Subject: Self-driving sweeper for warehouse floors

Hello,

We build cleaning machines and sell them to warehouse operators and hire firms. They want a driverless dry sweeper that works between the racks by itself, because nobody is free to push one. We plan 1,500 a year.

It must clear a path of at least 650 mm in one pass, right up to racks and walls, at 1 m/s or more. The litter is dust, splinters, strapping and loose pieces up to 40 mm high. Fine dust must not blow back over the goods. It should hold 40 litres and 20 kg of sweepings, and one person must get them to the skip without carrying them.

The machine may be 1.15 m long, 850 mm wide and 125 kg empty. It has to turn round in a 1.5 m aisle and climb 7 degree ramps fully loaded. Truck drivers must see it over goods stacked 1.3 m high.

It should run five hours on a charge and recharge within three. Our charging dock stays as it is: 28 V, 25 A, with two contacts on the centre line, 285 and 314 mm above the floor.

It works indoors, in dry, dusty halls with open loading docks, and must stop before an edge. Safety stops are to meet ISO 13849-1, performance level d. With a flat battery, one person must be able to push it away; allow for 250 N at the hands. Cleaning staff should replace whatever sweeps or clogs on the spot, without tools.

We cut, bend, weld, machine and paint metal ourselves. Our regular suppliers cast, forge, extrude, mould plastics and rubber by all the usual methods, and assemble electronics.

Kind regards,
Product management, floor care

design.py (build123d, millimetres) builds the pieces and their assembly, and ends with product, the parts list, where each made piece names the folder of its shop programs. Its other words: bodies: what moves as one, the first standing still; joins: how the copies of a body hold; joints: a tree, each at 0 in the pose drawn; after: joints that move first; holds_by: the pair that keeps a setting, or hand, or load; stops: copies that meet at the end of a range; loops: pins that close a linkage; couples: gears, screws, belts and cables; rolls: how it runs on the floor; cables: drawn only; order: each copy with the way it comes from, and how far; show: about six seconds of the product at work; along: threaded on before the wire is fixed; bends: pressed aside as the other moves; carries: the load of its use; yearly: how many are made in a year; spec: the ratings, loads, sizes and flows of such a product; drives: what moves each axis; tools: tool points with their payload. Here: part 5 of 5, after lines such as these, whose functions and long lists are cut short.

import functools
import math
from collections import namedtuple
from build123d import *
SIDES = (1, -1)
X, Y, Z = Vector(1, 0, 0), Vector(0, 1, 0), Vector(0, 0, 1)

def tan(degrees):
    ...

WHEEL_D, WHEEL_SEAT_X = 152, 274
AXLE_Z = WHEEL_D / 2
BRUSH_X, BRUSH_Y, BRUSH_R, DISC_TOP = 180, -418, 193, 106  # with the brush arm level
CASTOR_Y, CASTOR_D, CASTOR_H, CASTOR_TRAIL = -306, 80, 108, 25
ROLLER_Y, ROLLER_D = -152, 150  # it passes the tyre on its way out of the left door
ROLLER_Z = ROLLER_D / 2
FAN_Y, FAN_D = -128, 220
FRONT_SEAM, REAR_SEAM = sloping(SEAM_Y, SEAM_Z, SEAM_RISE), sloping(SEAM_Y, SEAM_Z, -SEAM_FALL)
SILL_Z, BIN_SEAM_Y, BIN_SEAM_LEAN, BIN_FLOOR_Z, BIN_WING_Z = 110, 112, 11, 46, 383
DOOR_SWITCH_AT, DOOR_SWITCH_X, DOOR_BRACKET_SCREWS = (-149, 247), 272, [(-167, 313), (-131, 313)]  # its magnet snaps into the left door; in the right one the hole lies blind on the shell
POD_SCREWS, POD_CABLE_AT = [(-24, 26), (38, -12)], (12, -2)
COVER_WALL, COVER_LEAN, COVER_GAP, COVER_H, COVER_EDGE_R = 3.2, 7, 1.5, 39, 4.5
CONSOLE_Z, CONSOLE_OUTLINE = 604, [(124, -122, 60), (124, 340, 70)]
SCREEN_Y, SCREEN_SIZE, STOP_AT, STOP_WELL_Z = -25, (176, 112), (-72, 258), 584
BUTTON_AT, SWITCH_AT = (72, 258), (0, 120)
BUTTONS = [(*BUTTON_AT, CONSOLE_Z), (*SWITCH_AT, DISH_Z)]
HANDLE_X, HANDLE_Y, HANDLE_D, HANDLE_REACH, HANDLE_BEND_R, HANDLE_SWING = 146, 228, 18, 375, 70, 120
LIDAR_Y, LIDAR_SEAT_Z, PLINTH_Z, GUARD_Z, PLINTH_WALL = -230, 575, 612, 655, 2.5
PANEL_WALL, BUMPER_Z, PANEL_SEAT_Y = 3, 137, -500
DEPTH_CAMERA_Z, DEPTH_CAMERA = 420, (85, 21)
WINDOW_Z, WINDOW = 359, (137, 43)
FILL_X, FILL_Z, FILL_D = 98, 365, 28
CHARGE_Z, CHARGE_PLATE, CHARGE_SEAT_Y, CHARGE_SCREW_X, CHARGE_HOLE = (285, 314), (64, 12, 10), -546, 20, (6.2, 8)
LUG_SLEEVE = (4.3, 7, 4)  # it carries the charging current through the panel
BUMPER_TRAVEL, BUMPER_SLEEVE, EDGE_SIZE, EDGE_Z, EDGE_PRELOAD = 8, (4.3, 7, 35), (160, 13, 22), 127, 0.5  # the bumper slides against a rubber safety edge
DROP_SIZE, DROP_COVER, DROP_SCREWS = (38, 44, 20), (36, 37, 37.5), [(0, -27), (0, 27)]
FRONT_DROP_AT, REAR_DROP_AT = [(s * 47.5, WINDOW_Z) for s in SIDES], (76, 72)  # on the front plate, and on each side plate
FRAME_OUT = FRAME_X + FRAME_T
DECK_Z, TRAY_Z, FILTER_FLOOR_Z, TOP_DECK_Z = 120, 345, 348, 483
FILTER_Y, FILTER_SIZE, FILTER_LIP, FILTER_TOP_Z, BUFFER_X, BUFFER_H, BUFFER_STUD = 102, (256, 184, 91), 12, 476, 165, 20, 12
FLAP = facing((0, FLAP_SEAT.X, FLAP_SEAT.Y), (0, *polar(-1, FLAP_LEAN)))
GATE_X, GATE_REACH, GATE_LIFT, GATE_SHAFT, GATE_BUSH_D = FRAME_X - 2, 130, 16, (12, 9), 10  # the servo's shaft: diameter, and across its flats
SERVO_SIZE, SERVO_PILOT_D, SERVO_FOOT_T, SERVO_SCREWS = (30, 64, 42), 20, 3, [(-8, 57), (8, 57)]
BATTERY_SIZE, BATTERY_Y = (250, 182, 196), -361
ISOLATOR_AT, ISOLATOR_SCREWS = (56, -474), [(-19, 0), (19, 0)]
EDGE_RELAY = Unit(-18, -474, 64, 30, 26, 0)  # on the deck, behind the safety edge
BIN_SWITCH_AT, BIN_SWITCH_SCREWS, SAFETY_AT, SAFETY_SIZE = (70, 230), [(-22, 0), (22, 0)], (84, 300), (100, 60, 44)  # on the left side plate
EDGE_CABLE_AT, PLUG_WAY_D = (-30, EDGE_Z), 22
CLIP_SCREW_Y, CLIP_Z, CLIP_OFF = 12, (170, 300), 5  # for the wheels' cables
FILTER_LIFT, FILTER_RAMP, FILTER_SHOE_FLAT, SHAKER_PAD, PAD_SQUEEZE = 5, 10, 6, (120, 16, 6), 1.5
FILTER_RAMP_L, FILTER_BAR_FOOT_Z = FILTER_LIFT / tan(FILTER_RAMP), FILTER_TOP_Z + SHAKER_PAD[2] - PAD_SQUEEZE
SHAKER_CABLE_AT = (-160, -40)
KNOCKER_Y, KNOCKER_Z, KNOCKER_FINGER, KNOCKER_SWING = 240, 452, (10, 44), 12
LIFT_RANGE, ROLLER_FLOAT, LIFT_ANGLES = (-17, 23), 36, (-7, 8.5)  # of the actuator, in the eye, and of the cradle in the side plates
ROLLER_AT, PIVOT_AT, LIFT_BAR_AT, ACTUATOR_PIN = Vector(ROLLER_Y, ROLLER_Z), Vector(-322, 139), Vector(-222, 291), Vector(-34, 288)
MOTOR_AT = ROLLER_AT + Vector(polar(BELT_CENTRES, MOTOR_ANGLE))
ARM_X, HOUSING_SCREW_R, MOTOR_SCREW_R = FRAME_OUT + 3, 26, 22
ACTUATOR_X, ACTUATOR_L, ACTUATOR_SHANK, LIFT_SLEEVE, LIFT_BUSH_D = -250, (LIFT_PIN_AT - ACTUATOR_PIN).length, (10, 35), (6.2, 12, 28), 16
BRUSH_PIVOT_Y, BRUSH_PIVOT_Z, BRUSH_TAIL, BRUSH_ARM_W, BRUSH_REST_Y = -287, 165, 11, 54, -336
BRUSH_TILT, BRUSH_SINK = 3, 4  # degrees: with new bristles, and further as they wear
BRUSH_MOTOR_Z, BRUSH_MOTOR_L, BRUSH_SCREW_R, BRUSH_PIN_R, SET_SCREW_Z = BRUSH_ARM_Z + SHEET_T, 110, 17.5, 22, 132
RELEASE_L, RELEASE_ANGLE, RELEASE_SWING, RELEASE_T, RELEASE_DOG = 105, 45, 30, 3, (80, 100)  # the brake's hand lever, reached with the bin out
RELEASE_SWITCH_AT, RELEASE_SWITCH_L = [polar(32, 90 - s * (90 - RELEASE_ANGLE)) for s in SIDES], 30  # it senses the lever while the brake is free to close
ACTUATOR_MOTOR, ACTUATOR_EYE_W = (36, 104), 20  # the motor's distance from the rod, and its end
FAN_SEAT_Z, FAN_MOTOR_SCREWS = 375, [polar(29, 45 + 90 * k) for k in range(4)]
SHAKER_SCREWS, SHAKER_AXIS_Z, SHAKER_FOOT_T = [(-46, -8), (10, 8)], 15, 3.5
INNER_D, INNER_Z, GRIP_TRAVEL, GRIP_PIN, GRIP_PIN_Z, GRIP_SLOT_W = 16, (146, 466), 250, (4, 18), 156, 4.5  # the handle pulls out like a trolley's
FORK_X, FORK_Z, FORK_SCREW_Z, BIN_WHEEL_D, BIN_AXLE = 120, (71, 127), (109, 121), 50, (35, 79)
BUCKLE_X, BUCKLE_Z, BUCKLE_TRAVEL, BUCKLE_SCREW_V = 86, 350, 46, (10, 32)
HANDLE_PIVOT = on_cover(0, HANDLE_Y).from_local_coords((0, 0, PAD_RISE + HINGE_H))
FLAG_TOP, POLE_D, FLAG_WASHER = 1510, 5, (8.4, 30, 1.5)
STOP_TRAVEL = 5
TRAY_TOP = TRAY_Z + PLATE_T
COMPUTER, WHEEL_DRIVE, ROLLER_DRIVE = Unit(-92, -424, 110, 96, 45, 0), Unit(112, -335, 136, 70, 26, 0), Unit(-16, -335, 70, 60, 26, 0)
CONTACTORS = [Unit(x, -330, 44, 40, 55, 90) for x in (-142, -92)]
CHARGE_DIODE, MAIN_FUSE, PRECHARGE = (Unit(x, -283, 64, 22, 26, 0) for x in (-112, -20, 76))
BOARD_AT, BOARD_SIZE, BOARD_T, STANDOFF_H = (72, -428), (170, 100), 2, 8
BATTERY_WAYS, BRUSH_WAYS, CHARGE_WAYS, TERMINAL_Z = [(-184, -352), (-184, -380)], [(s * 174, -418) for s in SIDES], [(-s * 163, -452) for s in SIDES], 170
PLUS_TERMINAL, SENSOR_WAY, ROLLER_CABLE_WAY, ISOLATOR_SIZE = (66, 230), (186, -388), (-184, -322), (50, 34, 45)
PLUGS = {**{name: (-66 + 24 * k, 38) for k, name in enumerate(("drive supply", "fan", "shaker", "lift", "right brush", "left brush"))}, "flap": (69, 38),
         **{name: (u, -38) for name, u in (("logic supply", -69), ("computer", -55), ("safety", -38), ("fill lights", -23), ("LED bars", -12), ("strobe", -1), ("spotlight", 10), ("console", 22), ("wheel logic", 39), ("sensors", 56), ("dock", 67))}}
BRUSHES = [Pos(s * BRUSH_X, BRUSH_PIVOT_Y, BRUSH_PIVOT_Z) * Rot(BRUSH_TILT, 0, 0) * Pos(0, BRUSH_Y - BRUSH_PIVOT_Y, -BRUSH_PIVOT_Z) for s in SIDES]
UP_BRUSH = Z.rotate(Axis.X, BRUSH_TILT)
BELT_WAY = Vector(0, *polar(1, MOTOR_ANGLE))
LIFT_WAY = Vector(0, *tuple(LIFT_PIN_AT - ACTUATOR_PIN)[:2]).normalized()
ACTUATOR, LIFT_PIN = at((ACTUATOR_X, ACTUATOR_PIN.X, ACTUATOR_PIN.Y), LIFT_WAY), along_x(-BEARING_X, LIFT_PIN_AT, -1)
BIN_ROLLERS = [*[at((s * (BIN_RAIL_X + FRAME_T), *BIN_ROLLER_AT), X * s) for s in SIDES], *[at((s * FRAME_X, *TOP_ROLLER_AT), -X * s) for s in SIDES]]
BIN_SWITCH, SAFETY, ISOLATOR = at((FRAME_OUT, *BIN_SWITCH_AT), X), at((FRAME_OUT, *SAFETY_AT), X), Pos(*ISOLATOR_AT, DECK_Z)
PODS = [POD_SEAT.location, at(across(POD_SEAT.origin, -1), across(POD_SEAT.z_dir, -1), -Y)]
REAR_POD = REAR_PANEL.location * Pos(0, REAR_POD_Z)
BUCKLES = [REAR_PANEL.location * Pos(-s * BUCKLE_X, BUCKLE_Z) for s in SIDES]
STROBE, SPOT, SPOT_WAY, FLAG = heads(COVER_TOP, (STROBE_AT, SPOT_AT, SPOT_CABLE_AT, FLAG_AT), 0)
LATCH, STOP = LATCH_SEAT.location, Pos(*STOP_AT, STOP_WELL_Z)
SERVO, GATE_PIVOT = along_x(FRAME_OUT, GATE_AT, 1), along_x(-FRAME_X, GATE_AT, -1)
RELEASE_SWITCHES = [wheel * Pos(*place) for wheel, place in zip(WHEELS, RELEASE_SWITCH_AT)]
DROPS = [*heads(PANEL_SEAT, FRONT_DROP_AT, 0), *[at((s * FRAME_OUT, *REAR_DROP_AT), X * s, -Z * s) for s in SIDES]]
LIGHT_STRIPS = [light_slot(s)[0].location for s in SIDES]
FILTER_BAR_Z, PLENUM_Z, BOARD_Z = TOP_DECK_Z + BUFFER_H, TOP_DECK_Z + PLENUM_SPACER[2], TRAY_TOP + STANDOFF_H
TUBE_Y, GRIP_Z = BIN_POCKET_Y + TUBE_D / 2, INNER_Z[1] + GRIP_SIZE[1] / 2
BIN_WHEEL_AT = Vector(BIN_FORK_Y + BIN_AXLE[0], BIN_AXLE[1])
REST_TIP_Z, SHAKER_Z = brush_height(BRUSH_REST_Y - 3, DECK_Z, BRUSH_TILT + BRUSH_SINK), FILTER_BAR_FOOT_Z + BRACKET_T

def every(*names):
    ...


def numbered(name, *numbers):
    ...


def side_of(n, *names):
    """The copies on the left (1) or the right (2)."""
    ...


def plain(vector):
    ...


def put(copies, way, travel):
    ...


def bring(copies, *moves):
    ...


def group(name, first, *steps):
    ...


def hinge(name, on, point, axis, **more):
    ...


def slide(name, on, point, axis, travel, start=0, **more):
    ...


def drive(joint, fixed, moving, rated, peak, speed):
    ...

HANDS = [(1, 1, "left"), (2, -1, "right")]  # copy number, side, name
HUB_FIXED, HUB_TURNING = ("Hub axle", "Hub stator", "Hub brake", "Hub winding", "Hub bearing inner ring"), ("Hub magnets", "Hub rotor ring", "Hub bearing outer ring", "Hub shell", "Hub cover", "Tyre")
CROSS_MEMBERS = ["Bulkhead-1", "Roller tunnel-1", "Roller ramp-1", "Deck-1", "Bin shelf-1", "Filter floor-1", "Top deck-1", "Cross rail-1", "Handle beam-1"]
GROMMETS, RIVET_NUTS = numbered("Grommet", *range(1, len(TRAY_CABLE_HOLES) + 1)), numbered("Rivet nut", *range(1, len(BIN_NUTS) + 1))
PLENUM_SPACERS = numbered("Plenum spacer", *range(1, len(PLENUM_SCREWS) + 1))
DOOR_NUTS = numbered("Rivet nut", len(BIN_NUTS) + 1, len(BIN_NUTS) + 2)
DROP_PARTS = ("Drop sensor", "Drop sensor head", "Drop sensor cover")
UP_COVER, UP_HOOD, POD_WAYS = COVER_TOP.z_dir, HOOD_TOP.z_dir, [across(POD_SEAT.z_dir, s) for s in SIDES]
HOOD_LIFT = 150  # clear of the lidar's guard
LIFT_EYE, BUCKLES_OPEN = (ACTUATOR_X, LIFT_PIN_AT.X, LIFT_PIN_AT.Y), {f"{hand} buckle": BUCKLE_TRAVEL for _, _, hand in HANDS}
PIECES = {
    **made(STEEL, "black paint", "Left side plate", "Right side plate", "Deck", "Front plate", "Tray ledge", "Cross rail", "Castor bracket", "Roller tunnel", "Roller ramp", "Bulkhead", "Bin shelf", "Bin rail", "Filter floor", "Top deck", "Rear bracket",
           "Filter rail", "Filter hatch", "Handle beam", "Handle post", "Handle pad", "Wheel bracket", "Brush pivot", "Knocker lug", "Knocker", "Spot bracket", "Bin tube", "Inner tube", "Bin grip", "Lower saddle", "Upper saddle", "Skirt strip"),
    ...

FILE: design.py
ORDER = [
    {"put": ["Right side plate-1"]},
    *[put(member, X, 460) for member in CROSS_MEMBERS],
    put("Left side plate-1", X, 60),
    put("Front plate-1", -Y, 40), put("Tray ledge-1", Z, 150), put("Castor bracket-1", -Z, 120), put(numbered("Bin rail", 1, 2), Y, 340),
    *[bring(f"Filter rail-{n}", -X * s * 30, Y * 300) for n, s, _ in HANDS],
    put(numbered("Handle post", 1, 2), Z, 70), put(numbered("Handle pad", 1, 2), UP_COVER, 40),
    put(numbered("Brush pivot", 1, 2), -Y, 260),
    *[put(f"Wheel bracket-{n}", X * s, 60) for n, s, _ in HANDS],
    bring("Mouth seal-1", Y * 380), bring("Top seal-1", -Z * 20, Y * 380), bring("Filter gasket-1", -Z * 30, Y * 300),
    *[bring([f"Bin roller stud-{n}", f"Bin roller-{n}"], X * s * 12, Y * 100) for n, s in enumerate((1, -1, -1, 1), 1)],
    group("flap", "Flap gate-1", put("Front flap-1", FLAP.z_dir, 30), put("Skirt strip-1", FLAP.z_dir, 30), put(side_of(1, "Skirt screw"), FLAP.z_dir, 30)),
    put("Gate bush-1", X, 20), {**bring("@flap", -Y * 46, -Z * 200), "turn": {"at": plain(SERVO.position), "axis": [1, 0, 0], "angle": 20}},
    put("Gate pivot-1", -X, 60), put(["Flap servo-1", "Flap servo shaft-1"], X, 60), put(every("Servo screw"), X, 60),
    put("Skirt-1", -Z, 100), put("Skirt strip-2", -Z, 100), bring(side_of(2, "Skirt screw"), -Y * 12, -Z * 100),
    *[step for n, s, _ in HANDS for step in (put(side_of(n, "Cable clip"), X * s, 60), put(side_of(n, "Clip screw"), X * s, 60))],
    put(["Bin switch-1", "Safety controller-1"], X, 60), put(every("Side unit screw"), X, 60),
    *[step for n, s, _ in HANDS for step in (put(side_of(n + 2, *DROP_PARTS), X * s, 60), put(numbered("Drop sensor screw", 2 * n + 3, 2 * n + 4), X * s, 60),
                                             put(f"Release switch-{n}", X * s, 60), bring(f"Release switch nut-{n}", -X * s * 28, -Z * 120))],
    put(["Castor plate-1", "Castor fork-1", "Castor wheel-1"], -Z, 130), put(every("Castor screw"), -Z, 130),
    put("Lift bar-1", X, 480),
    group("idler arm", "Idler arm-1", put("Cradle bush-1", -X, 30), put(every("Idler pin"), X, 30)),
    group("drive arm", "Roller arm-1", put("Cradle bush-2", X, 30), put("Drive stub-1", X, 90), put(side_of(2, "Roller bearing inner ring", "Roller bearing outer ring"), -X, 70), put("Bearing housing-2", -X, 70), put(side_of(2, "Housing screw"), -X, 70),
          put("Side skirt-2", -X, 60), put(side_of(2, "Side skirt washer"), -X, 60), put(side_of(2, "Side skirt screw"), -X, 60),
          put(["Roller motor-1", "Roller motor shaft-1"], X, 60), put(every("Roller motor screw"), -X, 60), put("Roller pulley-1", -X, 60), put("Pulley pin-1", Z, 70),
          put("Motor pulley-1", -X, 60), put("Pulley set screw-1", BELT_WAY, 80), {"put": ["Belt-1"], "in_place": "wound"}),  # the belt is slipped on with the motor slack in its slots
    *[step for (n, s, _), arm in zip(HANDS, ("@idler arm", "@drive arm")) for step in (
        put(f"Cradle washer-{n}", X * s, 60), put(arm, X * s, 180), put(f"Cradle pivot-{n}", X * s, 60), bring(f"Cradle nut-{n}", -X * s * 30, -Y * 60, Z * 400), put(side_of(n, "Door standoff"), X * s, 80))],
    put(numbered("Lift bar screw", 1, 2), X, 60), put("Lift bar screw-3", -X, 60),
    put("Actuator spacer-1", -X, 60), put(["Actuator-1", "Actuator rod-1"], -X, 60), put("Actuator screw-1", -X, 80), bring("Actuator nut-1", X * 60, -Z * 14, Y * 400),
    put("Lift sleeve-1", -X, 60), put("Lift bush-1", -X, 60), put("Lift washer-1", -X, 60), put("Lift pin screw-1", -X, 80),
    group("door switch", "Door switch bracket-1", put("Bin switch-2", -X, 30), put(numbered("Door switch screw", 3, 4), -X, 30)),
    put("@door switch", X, 60), put(numbered("Door switch screw", 1, 2), X, 60),
    *[step for n, s, _ in HANDS for step in (
        put(side_of(n, *HUB_FIXED, "Brake release lever", *HUB_TURNING), X * s, 60), bring(f"Axle nut-{n}", -X * s * 18, -Z * 100), put(f"Hub cap-{n}", X * s, 30), put(side_of(n, "Hub cap screw"), X * s, 30))],
    *[step for n, s, hand in HANDS for step in (
        group(f"{hand} brush drive", f"Brush arm-{n}", put(side_of(n, "Brush motor", "Brush motor shaft"), UP_BRUSH, 60), put(side_of(n, "Brush motor screw"), -UP_BRUSH, 40),
              put(f"Brush rest nut-{n}", UP_BRUSH, 150), put(f"Brush rest screw-{n}", UP_BRUSH, 150), put(f"Brush pivot sleeve-{n}", X, 70)),
        bring(f"@{hand} brush drive", Z * 6, -Y * 270), bring(f"Brush pivot screw-{n}", -X * s * 80, -Y * 110, Z * 400), put(f"Brush pivot nut-{n}", X * s, 120), put(f"Brush stop-{n}", Z, 400),
        group(f"{hand} brush hub", f"Brush hub-{n}", put(side_of(n, "Drive pin"), -UP_BRUSH, 30), put(f"Brush magnet-{n}", -UP_BRUSH, 30)),
        put(f"@{hand} brush hub", -UP_BRUSH, 150), put(f"Hub set screw-{n}", X, 60))],
    group("fan", "Fan bracket-1", put(["Fan motor-1", "Fan impeller-1"], Z, 130), put(every("Fan motor screw"), -Z, 30)),
    bring("@fan", -Y * 254, Z * 220), put(every("Fan bracket screw"), Z, 90),
    *[put(side_of(n, *DROP_PARTS), -Y, 50) for n in (1, 2)], put(numbered("Drop sensor screw", 1, 2, 3, 4), -Y, 50),
    put("Depth camera-1", -Y, 50), put(["Colour camera-1", "Colour camera glass-1"], -Y, 50), put(numbered("Fill light", 1, 2), -Y, 50), bring(every("Sensor screw"), Y * 30, Z * 220),
    group("front panel", "Front panel-1", put(numbered("Charge plate", 1, 2), -Y, 40), put(numbered("Lug sleeve", 1, 2), Y, 140), put(numbered("Cable lug", 1, 2), Y, 140), put(every("Charge plate screw", "Lug screw"), Y, 140)),
    put("Safety edge-1", -Y, 60), put(numbered("Bumper sleeve", 1, 2), -Y, 60), put("Bumper-1", -Y, 140), bring(numbered("Bumper washer", 1, 2), Y * 50, Z * 450), bring(every("Bumper screw"), Y * 75, Z * 450),
    bring("Edge relay-1", Y * 40, Z * 450), put(every("Edge relay screw"), Z, 60), put("Battery-1", Z, 450), put(every("Battery screw"), Z, 450), bring(["Isolator-1", "Isolator key-1"], Z * 170, X * 300), put(every("Deck unit screw"), -Z, 130),
    put("@front panel", -Y, 140), put(every("Panel screw"), -Y, 80), bring(every("Panel boss screw"), Y * 30, Z * 450),
    group("tray", "Tray-1", put(GROMMETS, Z, 30), put(["Computer-1", "Wheel drive-1", "Roller drive-1", "Contactor-1", "Contactor-2", "Charge diode-1", "Main fuse-1", "Precharge unit-1"], Z, 70), put(every("Unit screw"), Z, 70),
          put(numbered("Board standoff", 1, 2, 3, 4), Z, 70), put("Control board-1", Z, 70), put(every("Board screw"), Z, 70)),
    bring("@tray", Y * 15, Z * 104, -Y * 340), put(every("Tray screw"), Z, 220),
    put("Deck grommet-1", Z, 90), put(numbered("Buffer", 1, 2), Z, 90), put("Plenum gasket-1", Z, 90), put(PLENUM_SPACERS, Z, 90),
    group("filter bar", "Filter bar-1", put("Shaker pad-1", -Z, 30)),
    put("@filter bar", Z, 110), put(every("Filter bar nut"), Z, 110), put(["Shaker motor-1", "Shaker weight-1"], Z, 110), put(every("Shaker screw"), Z, 110), put("Plenum-1", Z, 110), put(every("Plenum screw"), Z, 110),
    group("lidar", "Lidar stand-1", put("Lidar-1", Z, 40), put(every("Lidar screw"), -Z, 110)),
    put("@lidar", Z, 90), put(every("Lidar stand screw"), Z, 170),
    *[group(f"{hand} pod", f"{hand.title()} pod-1", put(f"{hand.title()} side sensor-1", -POD_WAYS[n - 1], 40)) for n, _, hand in HANDS],
    group("body", "Body shell-1", *[put(nut, X * s, 40) for nut, s in zip(DOOR_NUTS, SIDES)],
          *[step for n, _, hand in HANDS for step in (put(f"@{hand} pod", POD_WAYS[n - 1], 70), bring(side_of(n, "Pod screw"), -POD_WAYS[n - 1] * 30, -Z * 480))]),
    put("@body", Z, 660),
    # The roller is changed through the left door, which three knobs hold: door off, knob off, idler plate off, and it slides out past the tyre.
    group("roller", "Roller core-1", *[put(f"Roller cap-{n}", X * s, 40) for n, s, _ in HANDS], *[put(side_of(n, "Left bristles", "Right bristles"), Z * s, 60) for n, s, _ in HANDS],
          put(every("Bristle screw"), -Z, 140), put(every("Bristle nut"), Z, 70)),
    group("idler plate", "Idler plate-1", put("Idler stub-1", -X, 80), put(side_of(1, "Roller bearing inner ring", "Roller bearing outer ring"), X, 70), put("Bearing housing-1", X, 70), put(side_of(1, "Housing screw"), X, 70),
          put("Idler washer-1", X, 30), put("Idler screw-1", X, 30), put("Side skirt-1", X, 60), put(side_of(1, "Side skirt washer"), X, 60), put(side_of(1, "Side skirt screw"), X, 60)),
    put("@roller", X, 560), put("@idler plate", X, 160), put("Hand knob-1", X, 120),
    group("left door", "Side door-1", put("Bin magnet-2", X, 40)),
    put("@left door", X, 60), put(numbered("Door knob", 1, 2, 3), X, 60), put("Side door-2", -X, 60), put(every("Door screw"), -X, 60),
    # The filter is changed without tools: bin out, two knobs off, and the hatch comes away with the rear panel.
    bring("Filter-1", Y * (FILTER_SHOE_FLAT + 0.5), Y * FILTER_RAMP_L - Z * FILTER_LIFT, Y * 390),
    group("hatch", "Filter hatch-1", put("Rear bracket-1", Y, 60), put("Knocker lug-1", Z, 60), put("Hatch seal-1", -Y, 30)),
    group("rear panel", "Rear panel-1", put("Grip recess-1", -Y, 40), put("Panel grommet-1", Y, 40), put("Rear sensor-1", Y, 40), put("Rear pod-1", Y, 40), put(every("Rear pod screw"), -Y, 30),
          *[put(side_of(n, "Buckle base", "Buckle slider"), Y, 40) for n in (1, 2)], put(every("Buckle screw"), -Y, 30)),
    *[group(f"{hand} bin tube", f"Bin tube-{n}", put([f"Lower saddle-{n}", f"Upper saddle-{n}"], Y, 40), put(f"Tube plug-{n}", -Z, 30), put(f"Tube collar-{n}", Z, 30)) for n, _, hand in HANDS],
    group("bin handle", "Bin grip-1", put("Grip sleeve-1", X, 200), put(numbered("Inner tube", 1, 2), -Z, 30), *[put(f"Grip plug-{n}", X * s, 40) for n, s, _ in HANDS], *[put(f"@{hand} bin tube", -Z, 340) for _, _, hand in HANDS], put(every("Grip pin"), -Y, 40)),
    *[group(f"{hand} bin fork", f"Bin fork-{n}", put(f"Bin wheel-{n}", Y, 60), put(f"Bin wheel pin-{n}", X * s, 40)) for n, s, hand in HANDS],
    group("bin", "Bin-1", put(RIVET_NUTS, Y, 80), put("Bin magnet-1", X, 120), put("@bin handle", Y, 60), *[put(f"@{hand} bin fork", Y, 80) for _, _, hand in HANDS], put(every("Bin screw"), Y, 80)),
    group("rear hatch", "@hatch", put("@rear panel", Y, 80), put(every("Rear panel screw"), Y, 60), put("Knocker-1", Y, 220), put("Knocker pivot-1", Z, 100)),
    put("@rear hatch", Y, 240), bring(numbered("Hand knob", 2, 3), Y * 12, -Z * 160, Y * 200),
    group("plinth", "Lidar plinth-1", put("Lidar guard-1", Z, 30), put(every("Guard screw"), -Z, 80)),
    put("@plinth", Z, 110), put(every("Plinth screw"), Z, 110),
    group("rear cover", "Rear cover-1", put("Touch screen-1", Z, 50), put(["Stop button body-1", "Stop button head-1"], Z, 60), put(["Push button-1", "Power switch-1"], Z, 50),
          put(numbered("Button nut", 1, 2, 3), -Z, 90), put("Stop contacts-1", -Z, 70),
          put(["Strobe base-1", "Strobe lens-1"], UP_COVER, 60), put(every("Strobe screw"), -UP_COVER, 70),
          put("Cover grommet-1", UP_COVER, 60), put("Spot bracket-1", UP_COVER, 60), put("Spot foot screw-1", UP_COVER, 80), put("Spot foot nut-1", -UP_COVER, 70),
          put(["Spotlight-1", "Spotlight lens-1"], UP_COVER, 60), put("Spot pivot screw-1", X, 60), put("Spot pivot screw-2", -X, 40),
          put(["Flag pole-1", "Flag-1"], UP_COVER, 120), put("Flag washer-1", -UP_COVER, 70), put("Flag nut-1", -UP_COVER, 70)),
    put("@rear cover", UP_COVER, 140), put(every("Cover screw"), UP_COVER, 160),
    group("push handle", "Push handle-1", *[step for n, s, _ in HANDS for step in (put(side_of(n, "Hinge base", "Hinge arm"), Y, 70), put(f"Handle screw-{n}", X * s, 40), put(f"Handle nut-{n}", -X * s, 40))]),
    put("@push handle", UP_COVER, 120), put(every("Hinge screw"), UP_COVER, 120),
    # The hood goes on last of the covers, over the plugged-in leads. A quarter turn of its latch frees it for work on fuses, boards, drives and sensors.
    group("hood", "Hood-1", put(numbered("Light strip", 1, 2), -UP_HOOD, 90), put(numbered("LED bar", 1, 2), -UP_HOOD, 90),
          put(["Hood latch-1", "Latch knob-1"], UP_HOOD, 60), put("Latch nut-1", -UP_HOOD, 90), put("Latch cam-1", -UP_HOOD, 60), put("Latch screw-1", -UP_HOOD, 60)),
    put("@hood", FRONT_SEAM.z_dir, HOOD_LIFT),  # with its latch open
    {**put("@bin", Y, 420), "aside": {copy: [0, 0, BUCKLE_TRAVEL] for copy in numbered("Buckle slider", 1, 2)}},
    *[step for n, s, hand in HANDS for step in (group(f"{hand} brush", f"Brush disc-{n}", put(f"Side bristles-{n}", -UP_BRUSH, 40), put(f"Brush keeper-{n}", UP_BRUSH, 30),
                                                       put(f"Keeper washer-{n}", -UP_BRUSH, 100), put(f"Keeper screw-{n}", -UP_BRUSH, 100)), put(f"@{hand} brush", -UP_BRUSH, 120))],
]


def cable(d, colour, *corners, starts_on="frame", ends_on="frame"):
    """A cable along straights between corners, with a bend of 3.3 diameters at each."""
    points = [Vector(p) for p in corners]
    ways = [(b - a).normalized() for a, b in zip(points, points[1:])]
    through = [(points[0], ways[0])]
    for corner, into, away in zip(points[1:], ways, ways[1:]):
        leg = 3.3 * d * tan(into.get_angle(away) / 2)
        through += [(corner - into * leg, into), (corner + away * leg, away)]
    through.append((points[-1], ways[-1]))
    return {"d": d, "finish": f"{colour} rubber", "through": [[starts_on if k < 2 else ends_on, plain(p), plain(way)] for k, (p, way) in enumerate(through)]}


def down_to(name, level):
    """Along a level and down into a plug of the board."""
    x, y = (a + b for a, b in zip(BOARD_AT, PLUGS[name]))
    return (x, y, level), (x, y, BOARD_Z + BOARD_T)


def onto(unit, u, v, level):
    """Along a level and down onto a terminal of a unit on the tray."""
    return (unit.x + u, unit.y + v, level), (unit.x + u, unit.y + v, TRAY_TOP + unit.height)


def bridge(start, end):
    return *start[::-1], *end


def into(place, u, v, depth, run):
    """Straight into the back of a fitting."""
    return [(place * Pos(u, v, z)).position for z in (depth - run, depth)]


def from_isolator(level):
    x, y = ISOLATOR_AT[0] - 14, ISOLATOR_AT[1] + 6
    return (x, y, ISOLATOR_TOP), (x, y, 272), (-150, y, 272), (*BATTERY_WAYS[0], 272), (*BATTERY_WAYS[0], level)


def from_minus(level):
    (x, y), z = BATTERY_WAYS[1], DECK_Z + TERMINAL_Z
    return (-BATTERY_SIZE[0] / 2 - 10, y, z), (x, y, z), (x, y, level)


def from_charge_plate(n, turn_x, level):
    x, z = 10 - CHARGE_SCREW_X, CHARGE_Z[1 - n]
    return (x, CHARGE_SEAT_Y + LUG_SLEEVE[2] + 10, z), (x, -487, z), (turn_x, -487, z), (*CHARGE_WAYS[n], z), (*CHARGE_WAYS[n], level)


def from_wheel(side, level):
    x = side * (FRAME_OUT + CLIP_OFF)
    return (side * (WHEEL_SEAT_X + 20), 0, AXLE_Z), (x, 0, AXLE_Z), (x, 0, level), (x, -80, level)


def from_brush(n, level):
    top = BRUSH_MOTOR_Z + BRUSH_MOTOR_L
    return *[(BRUSHES[n] * Pos(0, 0, z)).position for z in (top, top + 20)], (*BRUSH_WAYS[n], TRAY_Z - 25), (*BRUSH_WAYS[n], level)


def to_safety(x, u, level):
    """Out through the left fan window, and down onto the safety controller."""
    y = SAFETY_AT[0] + u
    return (x, -150, level), (FRAME_OUT + 18, -100, level), (FRAME_OUT + 18, y, level), (FRAME_OUT + 18, y, SAFETY_AT[1] + SAFETY_SIZE[1] / 2)


def from_edge_relay(level):
    """Up behind the front plate, and through the tray on the left."""
    x, y = EDGE_RELAY.x, EDGE_RELAY.y - 12
    return (x, y, DECK_Z + EDGE_RELAY.height), (x, y, 250), (140, y, 250), (*SENSOR_WAY, 300), (*SENSOR_WAY, level)


def from_release_switch(n):
    """Up out of the wheel bracket, and over to the drop sensor behind it, whose lead it shares."""
    start, corner = into(RELEASE_SWITCHES[n], 0, 0, -RELEASE_SWITCH_L, 11)[::-1]
    return start, corner, (corner.X, corner.Y, 122), *from_rear_drop(n, -10, 122)[::-1]


def from_rear_drop(n, shift, level):
    x, y = SIDES[n] * (FRAME_OUT + 12), REAR_DROP_AT[0] + shift
    return (x, y, REAR_DROP_AT[1] + DROP_SIZE[0] / 2), (x, y, level)


def over_deck(name, x, level):
    """From a plug, up in front of the top deck and back over the plenum's edge."""
    return *down_to(name, level)[::-1], (x, -275, level), (x, -275, 543), (x, -205, 552)


def into_pod(n, shift):
    return into(PODS[n], SIDES[n] * (POD_CABLE_AT[0] + shift), POD_CABLE_AT[1], 2, 32)


MOTOR_TOP, ISOLATOR_TOP, PORT_V = (ROLLER_CABLE_WAY[0], MOTOR_AT.X, MOTOR_AT.Y + 28.5), DECK_Z + ISOLATOR_SIZE[2], 30
BAR_BACK, SAFETY_FOOT_Z = -COVER_WALL - 3, SAFETY_AT[1] - SAFETY_SIZE[1] / 2

# Rails. Battery 25.6 V, through the isolator to the slow 50 A main fuse. The dock (28 V 25 A) feeds that rail through an ideal diode and a 30 A fuse:
# the plates are dead off the dock, and a flat or switched-off robot charges.
# Logic 25.6 V 4.5 A, 7.5 A fuse, through the power switch to the board, and on to the safety controller; nothing else feeds it, so the switch also drops contactors and brakes.
# Board 5 V, 0.5 A: controller, buttons and range sensors.
# Switched rail 25.6 V, 75 A for seconds, behind two contactors in series: wheel drive (2 x 30 A peak), roller drive (20 A peak) and the board's drive supply (20 A fuse).
# The precharge unit is fed from between the contactors and bridges only the second. The safety controller drives both coils and the precharge relay, and reads back all three.
# Its inputs, each on two channels: stop button, bin switch, door switch, four drop sensors, two brake release switches, and the edge relay, which watches the 8.2 k of the bumper's edge.
# Each opens the contactors, sets the wheel drive's safe torque off, and opens the controller's two contacts, which are the only supply of the brake coils (2 x 0.5 A).
# In reverse, the wheel drive holds each wheel to 0.4 m/s; past that it cuts the torque and lets the brakes close by itself.
# Wheel motors with their encoders and brakes: wheel drive, 7 mm cables. To push the robot, the console's button has the drive open the brakes while the chain is whole;
# the levers at the hubs open them without any supply, and bar driving until they are put back. Roller motor with its Hall sensors: roller drive, 6 mm.
# Both drives are on the computer's CAN bus. Side brushes (5 A peak; the right one's leads are swapped), shaker and lamps: a MOSFET each on the board.
# Lift: the board's H-bridge, from end switch to end switch. Fan (6 A) and flap servo (1 A): their own drivers, fed from the switched rail and set by the board.
# Lidar, cameras and screen: the computer, which the board feeds. The LED bars' lead has a loop, so that it is unplugged with the hood lifted.
# Only plugs that may be swapped without harm share a housing: the two brushes, and the four lamps. The rear sensor's lead has a plug behind the rear panel, for the hatch to come off.
# Returns, bus links and cores that share a route are drawn as one cable, without plugs or ties
CABLES = [
    cable(8, "red", (PLUS_TERMINAL[0], BATTERY_Y - BATTERY_SIZE[1] / 2 - 4, PLUS_TERMINAL[1]), *[(PLUS_TERMINAL[0], ISOLATOR_AT[1] - 9, z) for z in (PLUS_TERMINAL[1], ISOLATOR_TOP)]),
    cable(8, "red", *from_isolator(466), *onto(MAIN_FUSE, -22, 0, 466)),
    cable(8, "black", *from_minus(456), *onto(WHEEL_DRIVE, -22, -27, 456)),
    cable(8, "red", *bridge(onto(MAIN_FUSE, 22, 0, 436), onto(CONTACTORS[0], 4, 12, 436))),
    cable(8, "red", *bridge(onto(CONTACTORS[0], -4, -12, 432), onto(CONTACTORS[1], 8, 8, 432))),
    cable(8, "red", *bridge(onto(CONTACTORS[1], 0, -12, 431), onto(WHEEL_DRIVE, -46, -27, 431))),
    cable(5, "red", *bridge(onto(CHARGE_DIODE, 22, -7, 400), onto(MAIN_FUSE, -10, -8, 400))),
    cable(3, "red", *bridge(onto(CONTACTORS[1], 15, 17, 420), onto(PRECHARGE, -10, 0, 420))),
    cable(3, "red", *bridge(onto(PRECHARGE, 22, -6, 394), onto(WHEEL_DRIVE, 10, 27, 394))),
    cable(7, "grey", *bridge(onto(WHEEL_DRIVE, -60, 27, 399), onto(ROLLER_DRIVE, 18, 24, 399))),
    cable(6, "grey", *bridge(onto(ROLLER_DRIVE, -12, -24, 398), down_to("drive supply", 398))),
    cable(4, "red", *bridge(onto(MAIN_FUSE, 10, 0, 412), down_to("logic supply", 412))),
    cable(5, "red", *onto(MAIN_FUSE, 0, 6, 456)[::-1], (82, -275, 456), (82, -275, 543), (82, -205, 552), (82, 60, 552), *into(Pos(*BUTTONS[1]), 4, 0, -28, 20)),
    cable(5, "red", *from_charge_plate(0, -150, 415), (-170, -300, 415), *onto(CHARGE_DIODE, -22, 0, 415)),
    cable(5, "black", *from_charge_plate(1, 150, 401), *onto(WHEEL_DRIVE, 38, -27, 401)),
    cable(7, "black", *from_wheel(1, 362), (160, -200, 362), (160, WHEEL_DRIVE.y + WHEEL_DRIVE.width / 2, 362)),
    cable(7, "black", *from_wheel(-1, 362), (-130, -250, 362), (130, -250, 362), (130, WHEEL_DRIVE.y + WHEEL_DRIVE.width / 2, 362)),
    cable(6, "black", MOTOR_TOP, (*MOTOR_TOP[:2], 285), (*ROLLER_CABLE_WAY, 305), (*ROLLER_CABLE_WAY, 446), *onto(ROLLER_DRIVE, -10, 24, 446), starts_on="roller cradle"),
    cable(5, "black", (30, FAN_Y - 33.5, 384), *down_to("fan", 384)),
    cable(4, "black", *into(ACTUATOR, 0, *ACTUATOR_MOTOR, -24)[::-1], (ACTUATOR_X, -160, 376), (-175, -160, 376), (-175, -244, 376), (78, -244, 376), (78, -264, 390), *down_to("lift", 390), starts_on="actuator swing"),
    cable(5, "black", *from_brush(0, 392), *down_to("left brush", 392), starts_on="left brush float"),
    cable(5, "black", *from_brush(1, 439), *down_to("right brush", 439), starts_on="right brush float"),
    cable(3, "black", (-39, FILTER_Y, SHAKER_Z + SHAKER_AXIS_Z), (-75, FILTER_Y, SHAKER_Z + SHAKER_AXIS_Z), (*SHAKER_CABLE_AT, 504), (*SHAKER_CABLE_AT, 408), (SHAKER_CABLE_AT[0], -255, 408), (54, -255, 408), *down_to("shaker", 408)),
    cable(5, "grey", (COMPUTER.x + COMPUTER.length / 2, -445, 382), (-8, -445, 382), *down_to("computer", 382)),
    cable(3, "green", *bridge(onto(COMPUTER, 48, 42, 406), onto(ROLLER_DRIVE, -28, -24, 406))),
    cable(4, "yellow", *down_to("safety", 426)[::-1], (170, -290, 426), *to_safety(170, 32, 426)),
    cable(5, "yellow", (CONTACTORS[1].x - 8, CONTACTORS[1].y + CONTACTORS[1].length / 2, 396), (CONTACTORS[1].x - 8, -259, 396), (178, -259, 396), *to_safety(178, -21, 396)),
    cable(3, "yellow", *[(unit.x + s * unit.width / 2, unit.y, 396) for unit, s in zip(CONTACTORS, SIDES)]),
    cable(3, "yellow", *[(EDGE_CABLE_AT[0], y, EDGE_Z) for y in (PANEL_SEAT_Y, EDGE_RELAY.y - EDGE_RELAY.width / 2)]),
    cable(4, "yellow", *from_edge_relay(406), *to_safety(184, -8, 406)),
    cable(3, "yellow", *onto(PRECHARGE, 26, 6, 388)[::-1], (150, -230, 388), *to_safety(186, -30, 388)),
    cable(4, "yellow", *onto(WHEEL_DRIVE, 60, 27, 401)[::-1], (194, -270, 380), *to_safety(194, -37, 380)),
    cable(3, "yellow", *bridge(into(DROPS[1], 0, 1, 0, 14), into(DROPS[0], -2, 1, 0, 14))),
    cable(4, "yellow", *into(DROPS[0], 2, 0, 0, 14)[::-1], (36, -486, 400), (36, -486, 454), (150, -330, 454), (150, -230, 433), *to_safety(176, 44, 433)),
    *[cable(3, "yellow", *from_release_switch(n)) for n in (0, 1)],
    cable(4, "yellow", *from_rear_drop(0, 12, 150), (FRAME_OUT + 12, SAFETY_AT[0] + 30, 190), (FRAME_OUT + 12, SAFETY_AT[0] + 30, SAFETY_FOOT_Z)),
    cable(4, "yellow", *from_rear_drop(1, 12, 372), (-FRAME_OUT - 12, -70, 372), (-130, -140, 356), (130, -200, 356), *to_safety(200, -44, 372)),
    cable(4, "black", *[(SERVO * Pos(0, v, SERVO_SIZE[2] / 2 + 6)).position for v in (SERVO_SIZE[1] - SERVO_SIZE[0] / 2, 223)], (FRAME_OUT + 27, -110, 353), (198, -175, 353), (202, -290, 366), (200, -345, 384), *down_to("flap", 384)),
    cable(4, "yellow", *[(FRAME_OUT + 8, BIN_SWITCH_AT[0], z) for z in (BIN_SWITCH_AT[1] + 12, SAFETY_FOOT_Z)]),
    cable(4, "yellow", (DOOR_SWITCH_X - 8, DOOR_SWITCH_AT[0] + 16, 240), (DOOR_SWITCH_X - 8, 0, 240), (FRAME_OUT + 18, 50, 240), (FRAME_OUT + 18, 50, SAFETY_FOOT_Z)),
    cable(5, "yellow", (STOP_AT[0] + 10, STOP_AT[1] - 8, 548), (117, STOP_AT[1] - 8, 548), (117, -205, 552), (117, -275, 543), (117, -275, 416), *to_safety(160, 10, 416)),
    cable(4, "grey", *bridge(down_to("wheel logic", 410), onto(WHEEL_DRIVE, 10, -27, 410))),
    cable(3, "grey", *bridge(down_to("dock", 442), onto(CHARGE_DIODE, 0, 6, 442))),
    cable(3, "grey", *down_to("fill lights", 388)[::-1], (54, -488, 388), (FILL_X + 2, -488, 388), (FILL_X + 2, -488, FILL_Z), (FILL_X + 2, PANEL_SEAT_Y, FILL_Z)),
    cable(3, "grey", (FILL_X - 2, PANEL_SEAT_Y, FILL_Z), (FILL_X - 2, -487, FILL_Z), (70, -487, 354), (-70, -487, 354), (-FILL_X, -487, FILL_Z), (-FILL_X, PANEL_SEAT_Y, FILL_Z)),
    cable(4, "blue", (0, PANEL_SEAT_Y, WINDOW_Z + 8), (0, -484, WINDOW_Z + 8), (0, -484, 410), *onto(COMPUTER, 42, -41, 410)),
    cable(4, "blue", (0, PANEL_SEAT_Y, DEPTH_CAMERA_Z), (0, -480, DEPTH_CAMERA_Z), *onto(COMPUTER, 22, -41, DEPTH_CAMERA_Z)),
    cable(5, "blue", (0, LIDAR_Y, LIDAR_SEAT_Z), (0, LIDAR_Y, 515), (-85, -240, 515), *onto(COMPUTER, -8, PORT_V, 485)),
    cable(5, "blue", (-40, SCREEN_Y, CONSOLE_Z - 22), (-40, SCREEN_Y, 554), (-110, -215, 554), *onto(COMPUTER, -28, PORT_V, 488)),

    cable(4, "grey", *into(LIGHT_STRIPS[0], -60, 0, BAR_BACK, 20)[::-1], (60, -330, 478), (-70, -330, 478), (-70, -400, 474), *down_to("LED bars", 462), starts_on="hood"),
    cable(4, "grey", *bridge(into(LIGHT_STRIPS[0], -90, 0, BAR_BACK, 15), into(LIGHT_STRIPS[1], -90, 0, BAR_BACK, 15)), starts_on="hood", ends_on="hood"),
    cable(4, "grey", *over_deck("strobe", 100, 460), (100, -160, 565), *into(STROBE, 14, 0, 0, 24)),
    cable(4, "grey", *over_deck("spotlight", 134, 450), *into(SPOT_WAY, 0, 0, 52, 86), (SPOT_WAY * Pos(0, -40, 52)).position),
    cable(3, "grey", *over_deck("console", 108, 432), (108, 60, 561), (*BUTTON_AT, 561), (*BUTTON_AT, CONSOLE_Z - 28)),
    cable(3, "grey", *into(Pos(*BUTTONS[1]), -4, 0, -28, 12)[::-1], *into(Pos(*BUTTONS[0]), -5, 0, -28, 16)),
    cable(4, "grey", *down_to("sensors", 420)[::-1], (190, -290, 440), (190, -160, 440), (240, -80, 440), *into_pod(0, -2.5)),
    *[cable(3.5, "grey", *into_pod(n, 2.5)[::-1], (s * 238, 262, 430), (s * 130, 300, 395), *into(REAR_POD, -s * 2, 0, 8, 45)) for n, s in enumerate(SIDES)],
]


product = {
    "name": "Autonomous warehouse floor sweeper",
    "yearly": 1500,
    "pieces": PIECES,
    "bodies": {
        "frame": ["Deck-1"],
        **{f"{hand} wheel": side_of(n, *HUB_TURNING, "Hub cap", "Hub cap screw") for n, _, hand in HANDS},
        "castor swivel": ["Castor fork-1"], "castor wheel": ["Castor wheel-1"],
        **{f"{hand} brush float": side_of(n, "Brush arm", "Brush motor", "Brush motor screw", "Brush rest screw", "Brush rest nut") for n, _, hand in HANDS},
        **{f"{hand} brush": side_of(n, "Brush motor shaft", "Brush hub", "Hub set screw", "Drive pin", "Brush magnet", "Brush disc", "Brush keeper", "Keeper washer", "Keeper screw", "Side bristles") for n, _, hand in HANDS},
        "roller cradle": ["Roller arm-1", "Idler arm-1", "Idler plate-1", "Hand knob-1", "Lift bar-1", "Lift sleeve-1", "Lift washer-1", "Roller motor-1", "Belt-1",
                          *[copy for n in (1, 2) for copy in side_of(n, "Cradle bush", "Bearing housing", "Roller bearing outer ring", "Side skirt", "Side skirt washer")],
                          *every("Idler pin", "Lift bar screw", "Lift pin screw", "Housing screw", "Roller motor screw", "Side skirt screw")],
        "roller": ["Roller core-1", *numbered("Left bristles", 1, 2), *numbered("Right bristles", 1, 2), *every("Bristle screw", "Bristle nut"), *numbered("Roller cap", 1, 2), *numbered("Roller bearing inner ring", 1, 2), "Drive stub-1", "Idler stub-1", "Idler washer-1", "Idler screw-1", "Roller pulley-1", "Pulley pin-1"],
        "roller motor": ["Roller motor shaft-1", "Motor pulley-1", "Pulley set screw-1"],
        "actuator swing": ["Actuator-1"], "roller lift": ["Actuator rod-1"], "roller float": ["Lift bush-1"],
        "flap gate": ["Flap gate-1", "Front flap-1", "Skirt strip-1", *side_of(1, "Skirt screw"), "Gate pivot-1", "Flap servo shaft-1"],
        "hood": ["Hood-1", *numbered("Light strip", 1, 2), *numbered("LED bar", 1, 2), "Hood latch-1", "Latch nut-1"], "hood latch": ["Latch knob-1", "Latch cam-1", "Latch screw-1"],
        **{f"{hand} brake release": [f"Brake release lever-{n}"] for n, _, hand in HANDS},
        "bumper": ["Bumper-1", *numbered("Bumper sleeve", 1, 2), *numbered("Bumper washer", 1, 2), *every("Bumper screw")], "isolator": ["Isolator key-1"],
        **{f"bin roller {n}": [f"Bin roller-{n}"] for n in range(1, len(BIN_ROLLERS) + 1)},
        "fan": ["Fan impeller-1"], "shaker": ["Shaker weight-1"], "knocker": ["Knocker-1"],
        **{f"{hand} buckle": [f"Buckle slider-{n}"] for n, _, hand in HANDS},
        "bin": ["Bin-1", "Bin magnet-1", *RIVET_NUTS, *every("Bin screw", "Bin wheel pin"), *[copy for n in (1, 2) for copy in side_of(n, "Bin tube", "Tube plug", "Tube collar", "Lower saddle", "Upper saddle", "Bin fork")]],
        "bin handle": ["Bin grip-1", "Grip sleeve-1", *numbered("Inner tube", 1, 2), *numbered("Grip plug", 1, 2), *every("Grip pin")],
        **{f"{hand} bin wheel": [f"Bin wheel-{n}"] for n, _, hand in HANDS},
        "push handle": ["Push handle-1", *numbered("Hinge arm", 1, 2), *every("Handle screw", "Handle nut")], "stop button": ["Stop button head-1"],
    },
    "joins": [
        *[[member, plate, "weld"] for member in CROSS_MEMBERS for plate in ("Left side plate-1", "Right side plate-1")],
        *[[a, b, "weld"] for a, b in (("Front plate-1", "Deck-1"), ("Tray ledge-1", "Front plate-1"), ("Castor bracket-1", "Deck-1"), ("Roller tunnel-1", "Bulkhead-1"), ("Roller tunnel-1", "Deck-1"), ("Bin shelf-1", "Bulkhead-1"),
                                      ("Filter floor-1", "Bulkhead-1"), ("Top deck-1", "Bulkhead-1"), ("Top deck-1", "Filter floor-1"), ("Roller ramp-1", "Bulkhead-1"),
                                      ("Rear bracket-1", "Filter hatch-1"), ("Knocker lug-1", "Filter hatch-1"), ("Grip recess-1", "Rear panel-1"))],
        *[join for n, _, hand in HANDS for join in (
            [f"Wheel bracket-{n}", f"{hand.title()} side plate-1", "weld"], [f"Brush pivot-{n}", "Deck-1", "weld"], [f"Idler pin-{n}", "Idler arm-1", "press"],
            [f"Bin rail-{n}", "Bulkhead-1", "weld"], [f"Bin rail-{n}", "Bin shelf-1", "weld"], [f"Filter rail-{n}", "Bulkhead-1", "weld"], [f"Filter rail-{n}", "Filter floor-1", "weld"],
            *[[pin, f"Brush hub-{n}", "press"] for pin in side_of(n, "Drive pin")], [f"Brush magnet-{n}", f"Brush hub-{n}", "glue"], [f"Brush keeper-{n}", f"Brush magnet-{n}", "magnet"],
            [f"Side bristles-{n}", f"Brush disc-{n}", "weld"],
            [f"Roller cap-{n}", "Roller core-1", "weld"], [f"Roller bearing outer ring-{n}", f"Bearing housing-{n}", "press"],
            [f"Light strip-{n}", "Hood-1", "glue"], [f"LED bar-{n}", f"Light strip-{n}", "glue"], [f"{hand.title()} side sensor-1", f"{hand.title()} pod-1", "glue"],
            [f"Handle post-{n}", "Handle beam-1", "weld"], [f"Handle pad-{n}", f"Handle post-{n}", "weld"],
            [f"Inner tube-{n}", "Bin grip-1", "weld"], [f"Lower saddle-{n}", f"Bin tube-{n}", "weld"], [f"Upper saddle-{n}", f"Bin tube-{n}", "weld"], [f"Grip plug-{n}", "Bin grip-1", "press"],
            [f"Tube plug-{n}", f"Bin tube-{n}", "press"], [f"Tube collar-{n}", f"Bin tube-{n}", "press"], [f"Grip pin-{n}", f"Inner tube-{n}", "press"], [f"Bin wheel pin-{n}", f"Bin fork-{n}", "press"])],
        *[[nut, "Bin-1", "crimp"] for nut in RIVET_NUTS], *[[nut, "Body shell-1", "crimp"] for nut in DOOR_NUTS],  # each is upset behind the wall; its bulge and its head are not drawn
        *[[grommet, "Tray-1", "snap"] for grommet in GROMMETS], ["Panel grommet-1", "Rear panel-1", "snap"], ["Cover grommet-1", "Rear cover-1", "snap"], ["Deck grommet-1", "Top deck-1", "snap"],
        ["Cradle bush-1", "Idler arm-1", "press"], ["Cradle bush-2", "Roller arm-1", "press"], ["Gate bush-1", "Right side plate-1", "press"], ["Bin magnet-1", "Bin-1", "snap"], ["Bin magnet-2", "Side door-1", "snap"], ["Grip sleeve-1", "Bin grip-1", "press"], ["Safety edge-1", "Front plate-1", "glue"], ["Hatch seal-1", "Filter hatch-1", "glue"],
        ["Pulley pin-1", "Drive stub-1", "press"], ["Roller bearing inner ring-1", "Idler stub-1", "press"], ["Roller bearing inner ring-2", "Drive stub-1", "press"],
        ["Mouth seal-1", "Bulkhead-1", "glue"], ["Top seal-1", "Filter floor-1", "glue"], ["Filter gasket-1", "Top deck-1", "glue"], ["Plenum gasket-1", "Top deck-1", "glue"], ["Shaker pad-1", "Filter bar-1", "glue"],
        *[[f"Drop sensor cover-{k + 1}", f"Drop sensor-{k + 1}", "glue"] for k in range(len(DROPS))],  # sealed on, once the head is aimed
        ["Rear sensor-1", "Rear pod-1", "glue"], ["Touch screen-1", "Rear cover-1", "glue"], ["Stop contacts-1", "Stop button body-1", "clamp"],
    ],
    "joints": [
        *[hinge(f"{hand} wheel", "frame", (s * WHEEL_SEAT_X, 0, AXLE_Z), X) for _, s, hand in HANDS],
        hinge("castor swivel", "frame", (0, CASTOR_Y, CASTOR_H), Z),
        hinge("castor wheel", "castor swivel", (0, CASTOR_Y + CASTOR_TRAIL, CASTOR_D / 2), X),
        *[hinge(f"{hand} brush float", "frame", (s * BRUSH_X, BRUSH_PIVOT_Y, BRUSH_PIVOT_Z), -X, range=[-BRUSH_SINK, BRUSH_TILT], holds_by="load") for _, s, hand in HANDS],
        *[hinge(f"{hand} brush", f"{hand} brush float", (BRUSHES[n - 1] * Pos(0, 0, DISC_TOP)).position, -UP_BRUSH * s) for n, s, hand in HANDS],
        hinge("roller cradle", "frame", (0, PIVOT_AT.X, PIVOT_AT.Y), X),
        hinge("roller", "roller cradle", (0, ROLLER_Y, ROLLER_Z), -X),  # it sweeps forward and throws over its top
        hinge("roller motor", "roller cradle", (-ARM_X, MOTOR_AT.X, MOTOR_AT.Y), -X),
        hinge("actuator swing", "frame", ACTUATOR.position, X),
        slide("roller lift", "actuator swing", ACTUATOR.position, LIFT_WAY, LIFT_RANGE[1], LIFT_RANGE[0]),
        {**slide("roller float", "roller lift", LIFT_EYE, LIFT_WAY, ROLLER_FLOAT), "after": {"roller lift": LIFT_RANGE[0]}, "holds_by": "load"},
        *[hinge(f"{hand} brake release", "frame", (s * WHEEL_SEAT_X, 0, AXLE_Z), -X, range=[0, RELEASE_SWING], holds_by=side_of(n, "Brake release lever", "Hub axle")) for n, s, hand in HANDS],
        slide("bumper", "frame", (0, PANEL_SEAT_Y, EDGE_Z), Y, BUMPER_TRAVEL),
        hinge("flap gate", "frame", SERVO.position, -X, range=[0, GATE_LIFT]),
        slide("hood", "frame", LATCH.position, FRONT_SEAM.z_dir, HOOD_LIFT, comes_out=True, holds_by="hand", after={"hood latch": 90}),
        hinge("hood latch", "hood", LATCH.position, UP_HOOD, holds_by=["Hood latch-1", "Latch knob-1"]),
        hinge("isolator", "frame", ISOLATOR.position, Z, holds_by=["Isolator-1", "Isolator key-1"]),
        *[hinge(f"bin roller {n}", "frame", seat.position, X) for n, seat in enumerate(BIN_ROLLERS, 1)],
        hinge("fan", "frame", (0, FAN_Y, FAN_SEAT_Z), -Z),
        hinge("shaker", "frame", (0, FILTER_Y, SHAKER_Z + SHAKER_AXIS_Z), X),
        hinge("knocker", "frame", (0, KNOCKER_Y, KNOCKER_Z), Z, range=[-KNOCKER_SWING, KNOCKER_SWING], holds_by="hand"),
        *[slide(f"{hand} buckle", "frame", BUCKLES[n - 1].position, Z, BUCKLE_TRAVEL, holds_by=side_of(n, "Buckle base", "Buckle slider")) for n, _, hand in HANDS],
        slide("bin", "frame", (0, 0, BIN_FLOOR_Z), Y, 420, comes_out=True, after=BUCKLES_OPEN),
        slide("bin handle", "bin", (0, TUBE_Y, GRIP_Z), Z, GRIP_TRAVEL, after={**BUCKLES_OPEN, "bin": 180}, holds_by=["Tube collar-1", "Inner tube-1"]),
        *[hinge(f"{hand} bin wheel", "bin", (s * FORK_X, BIN_WHEEL_AT.X, BIN_WHEEL_AT.Y), X) for _, s, hand in HANDS],
        hinge("push handle", "frame", HANDLE_PIVOT, -X, range=[0, HANDLE_SWING], holds_by=["Hinge base-1", "Hinge arm-1"]),
        slide("stop button", "frame", STOP.position, -Z, STOP_TRAVEL, holds_by=["Stop button body-1", "Stop button head-1"]),
    ],
    "stops": [
        *[stop for n, _, hand in HANDS for stop in (
            {"joint": f"{hand} brush float", "at": -BRUSH_SINK, "between": [f"Brush rest screw-{n}", "Deck-1"]}, {"joint": f"{hand} brush float", "at": BRUSH_TILT, "between": [f"Brush arm-{n}", f"Brush stop-{n}"]},
            *[{"joint": f"{hand} brake release", "at": end, "between": side_of(n, "Brake release lever", "Hub axle")} for end in (0, RELEASE_SWING)])],
        *[{"joint": "knocker", "at": s * KNOCKER_SWING, "between": ["Knocker-1", "Filter-1"]} for s in SIDES],
        *[{"joint": "roller float", "at": end, "between": ["Lift bush-1", "Actuator rod-1"]} for end in (0, ROLLER_FLOAT)],
        {"joint": "hood", "at": 0, "between": ["Hood-1", "Body shell-1"]},
        {"joint": "bumper", "at": 0, "between": ["Bumper washer-1", "Front plate-1"]}, {"joint": "bumper", "at": BUMPER_TRAVEL, "between": ["Bumper-1", "Front plate-1"]},
        *[{"joint": "bin handle", "at": end, "between": ["Grip pin-1", "Bin tube-1"]} for end in (0, GRIP_TRAVEL)],
        *[{"joint": "push handle", "at": end, "between": ["Hinge arm-1", "Hinge base-1"]} for end in (0, HANDLE_SWING)],
    ],
    "loops": [{"between": ["roller float", "roller cradle"], "at": plain(LIFT_EYE), "axis": [1, 0, 0]}],
    "bends": [["Safety edge-1", "Bumper-1"]],
    "couples": [{"follows": "roller", "drive": "roller motor", "between": ["Roller pulley-1", "Motor pulley-1"], "belt": "Belt-1"}],
    "rolls": {"along": [0, -1, 0], "wheels": [["left wheel", "Tyre-1"], ["right wheel", "Tyre-2"], ["castor wheel", "Castor wheel-1"]]},
    "drives": [
        *[{**drive(f"{hand} wheel", f"Hub stator-{n}", f"Hub magnets-{n}", 10, 25, 905), "brake": True} for n, _, hand in HANDS],
        *[drive(f"{hand} brush", f"Brush motor-{n}", f"Brush motor shaft-{n}", 2.7, 8, 660) for n, _, hand in HANDS],
        drive("roller motor", "Roller motor-1", "Roller motor shaft-1", 0.5, 1.2, 18000), drive("roller lift", "Actuator-1", "Actuator rod-1", 250, 375, 10),
        drive("fan", "Fan motor-1", "Fan impeller-1", 0.35, 0.6, 20400), drive("shaker", "Shaker motor-1", "Shaker weight-1", 0.015, 0.05, 36000),
        drive("flap gate", "Flap servo-1", "Flap servo shaft-1", 5, 8, 60),
    ],
    "tools": [{"on": "Bin-1", "at": [0, 180, 150], "payload_kg": 20}],
    "cables": CABLES,
    "order": ORDER,
    "show": [
        {"move": {"roller lift": LIFT_RANGE[1], "roller float": 0}, "seconds": 0.7},
        {"move": {"roller lift": LIFT_RANGE[0], "roller float": -LIFT_RANGE[0], "left brush": 240, "right brush": 240, "roller motor": 1350, "fan": 720}, "seconds": 0.8},
        {"move": {"roll": 350, "left brush": 840, "right brush": 840, "roller motor": 4725, "fan": 2520}, "seconds": 1.3, "steady": True},
        {"move": {"roll": 700, "left brush": 1440, "right brush": 1440, "roller motor": 8100, "fan": 4320, "flap gate": GATE_LIFT}, "seconds": 1.3, "steady": True},
        {"move": {**BUCKLES_OPEN, "flap gate": 0, "shaker": 1080, "knocker": KNOCKER_SWING}, "seconds": 0.6},
        {"move": {"bin": 180, "push handle": HANDLE_SWING, "knocker": 0}, "seconds": 1.3},
    ],
    "carries": [{"on": ["Bin-1"], "newtons": 200}],
    "spec": {"size": [990, 750, FLAG_TOP], "grams": 112000, "volts": 25.6, "watts": 276, "run_hours": 5, "loads": [{"joint": "push handle", "newtons": 250}]},
}
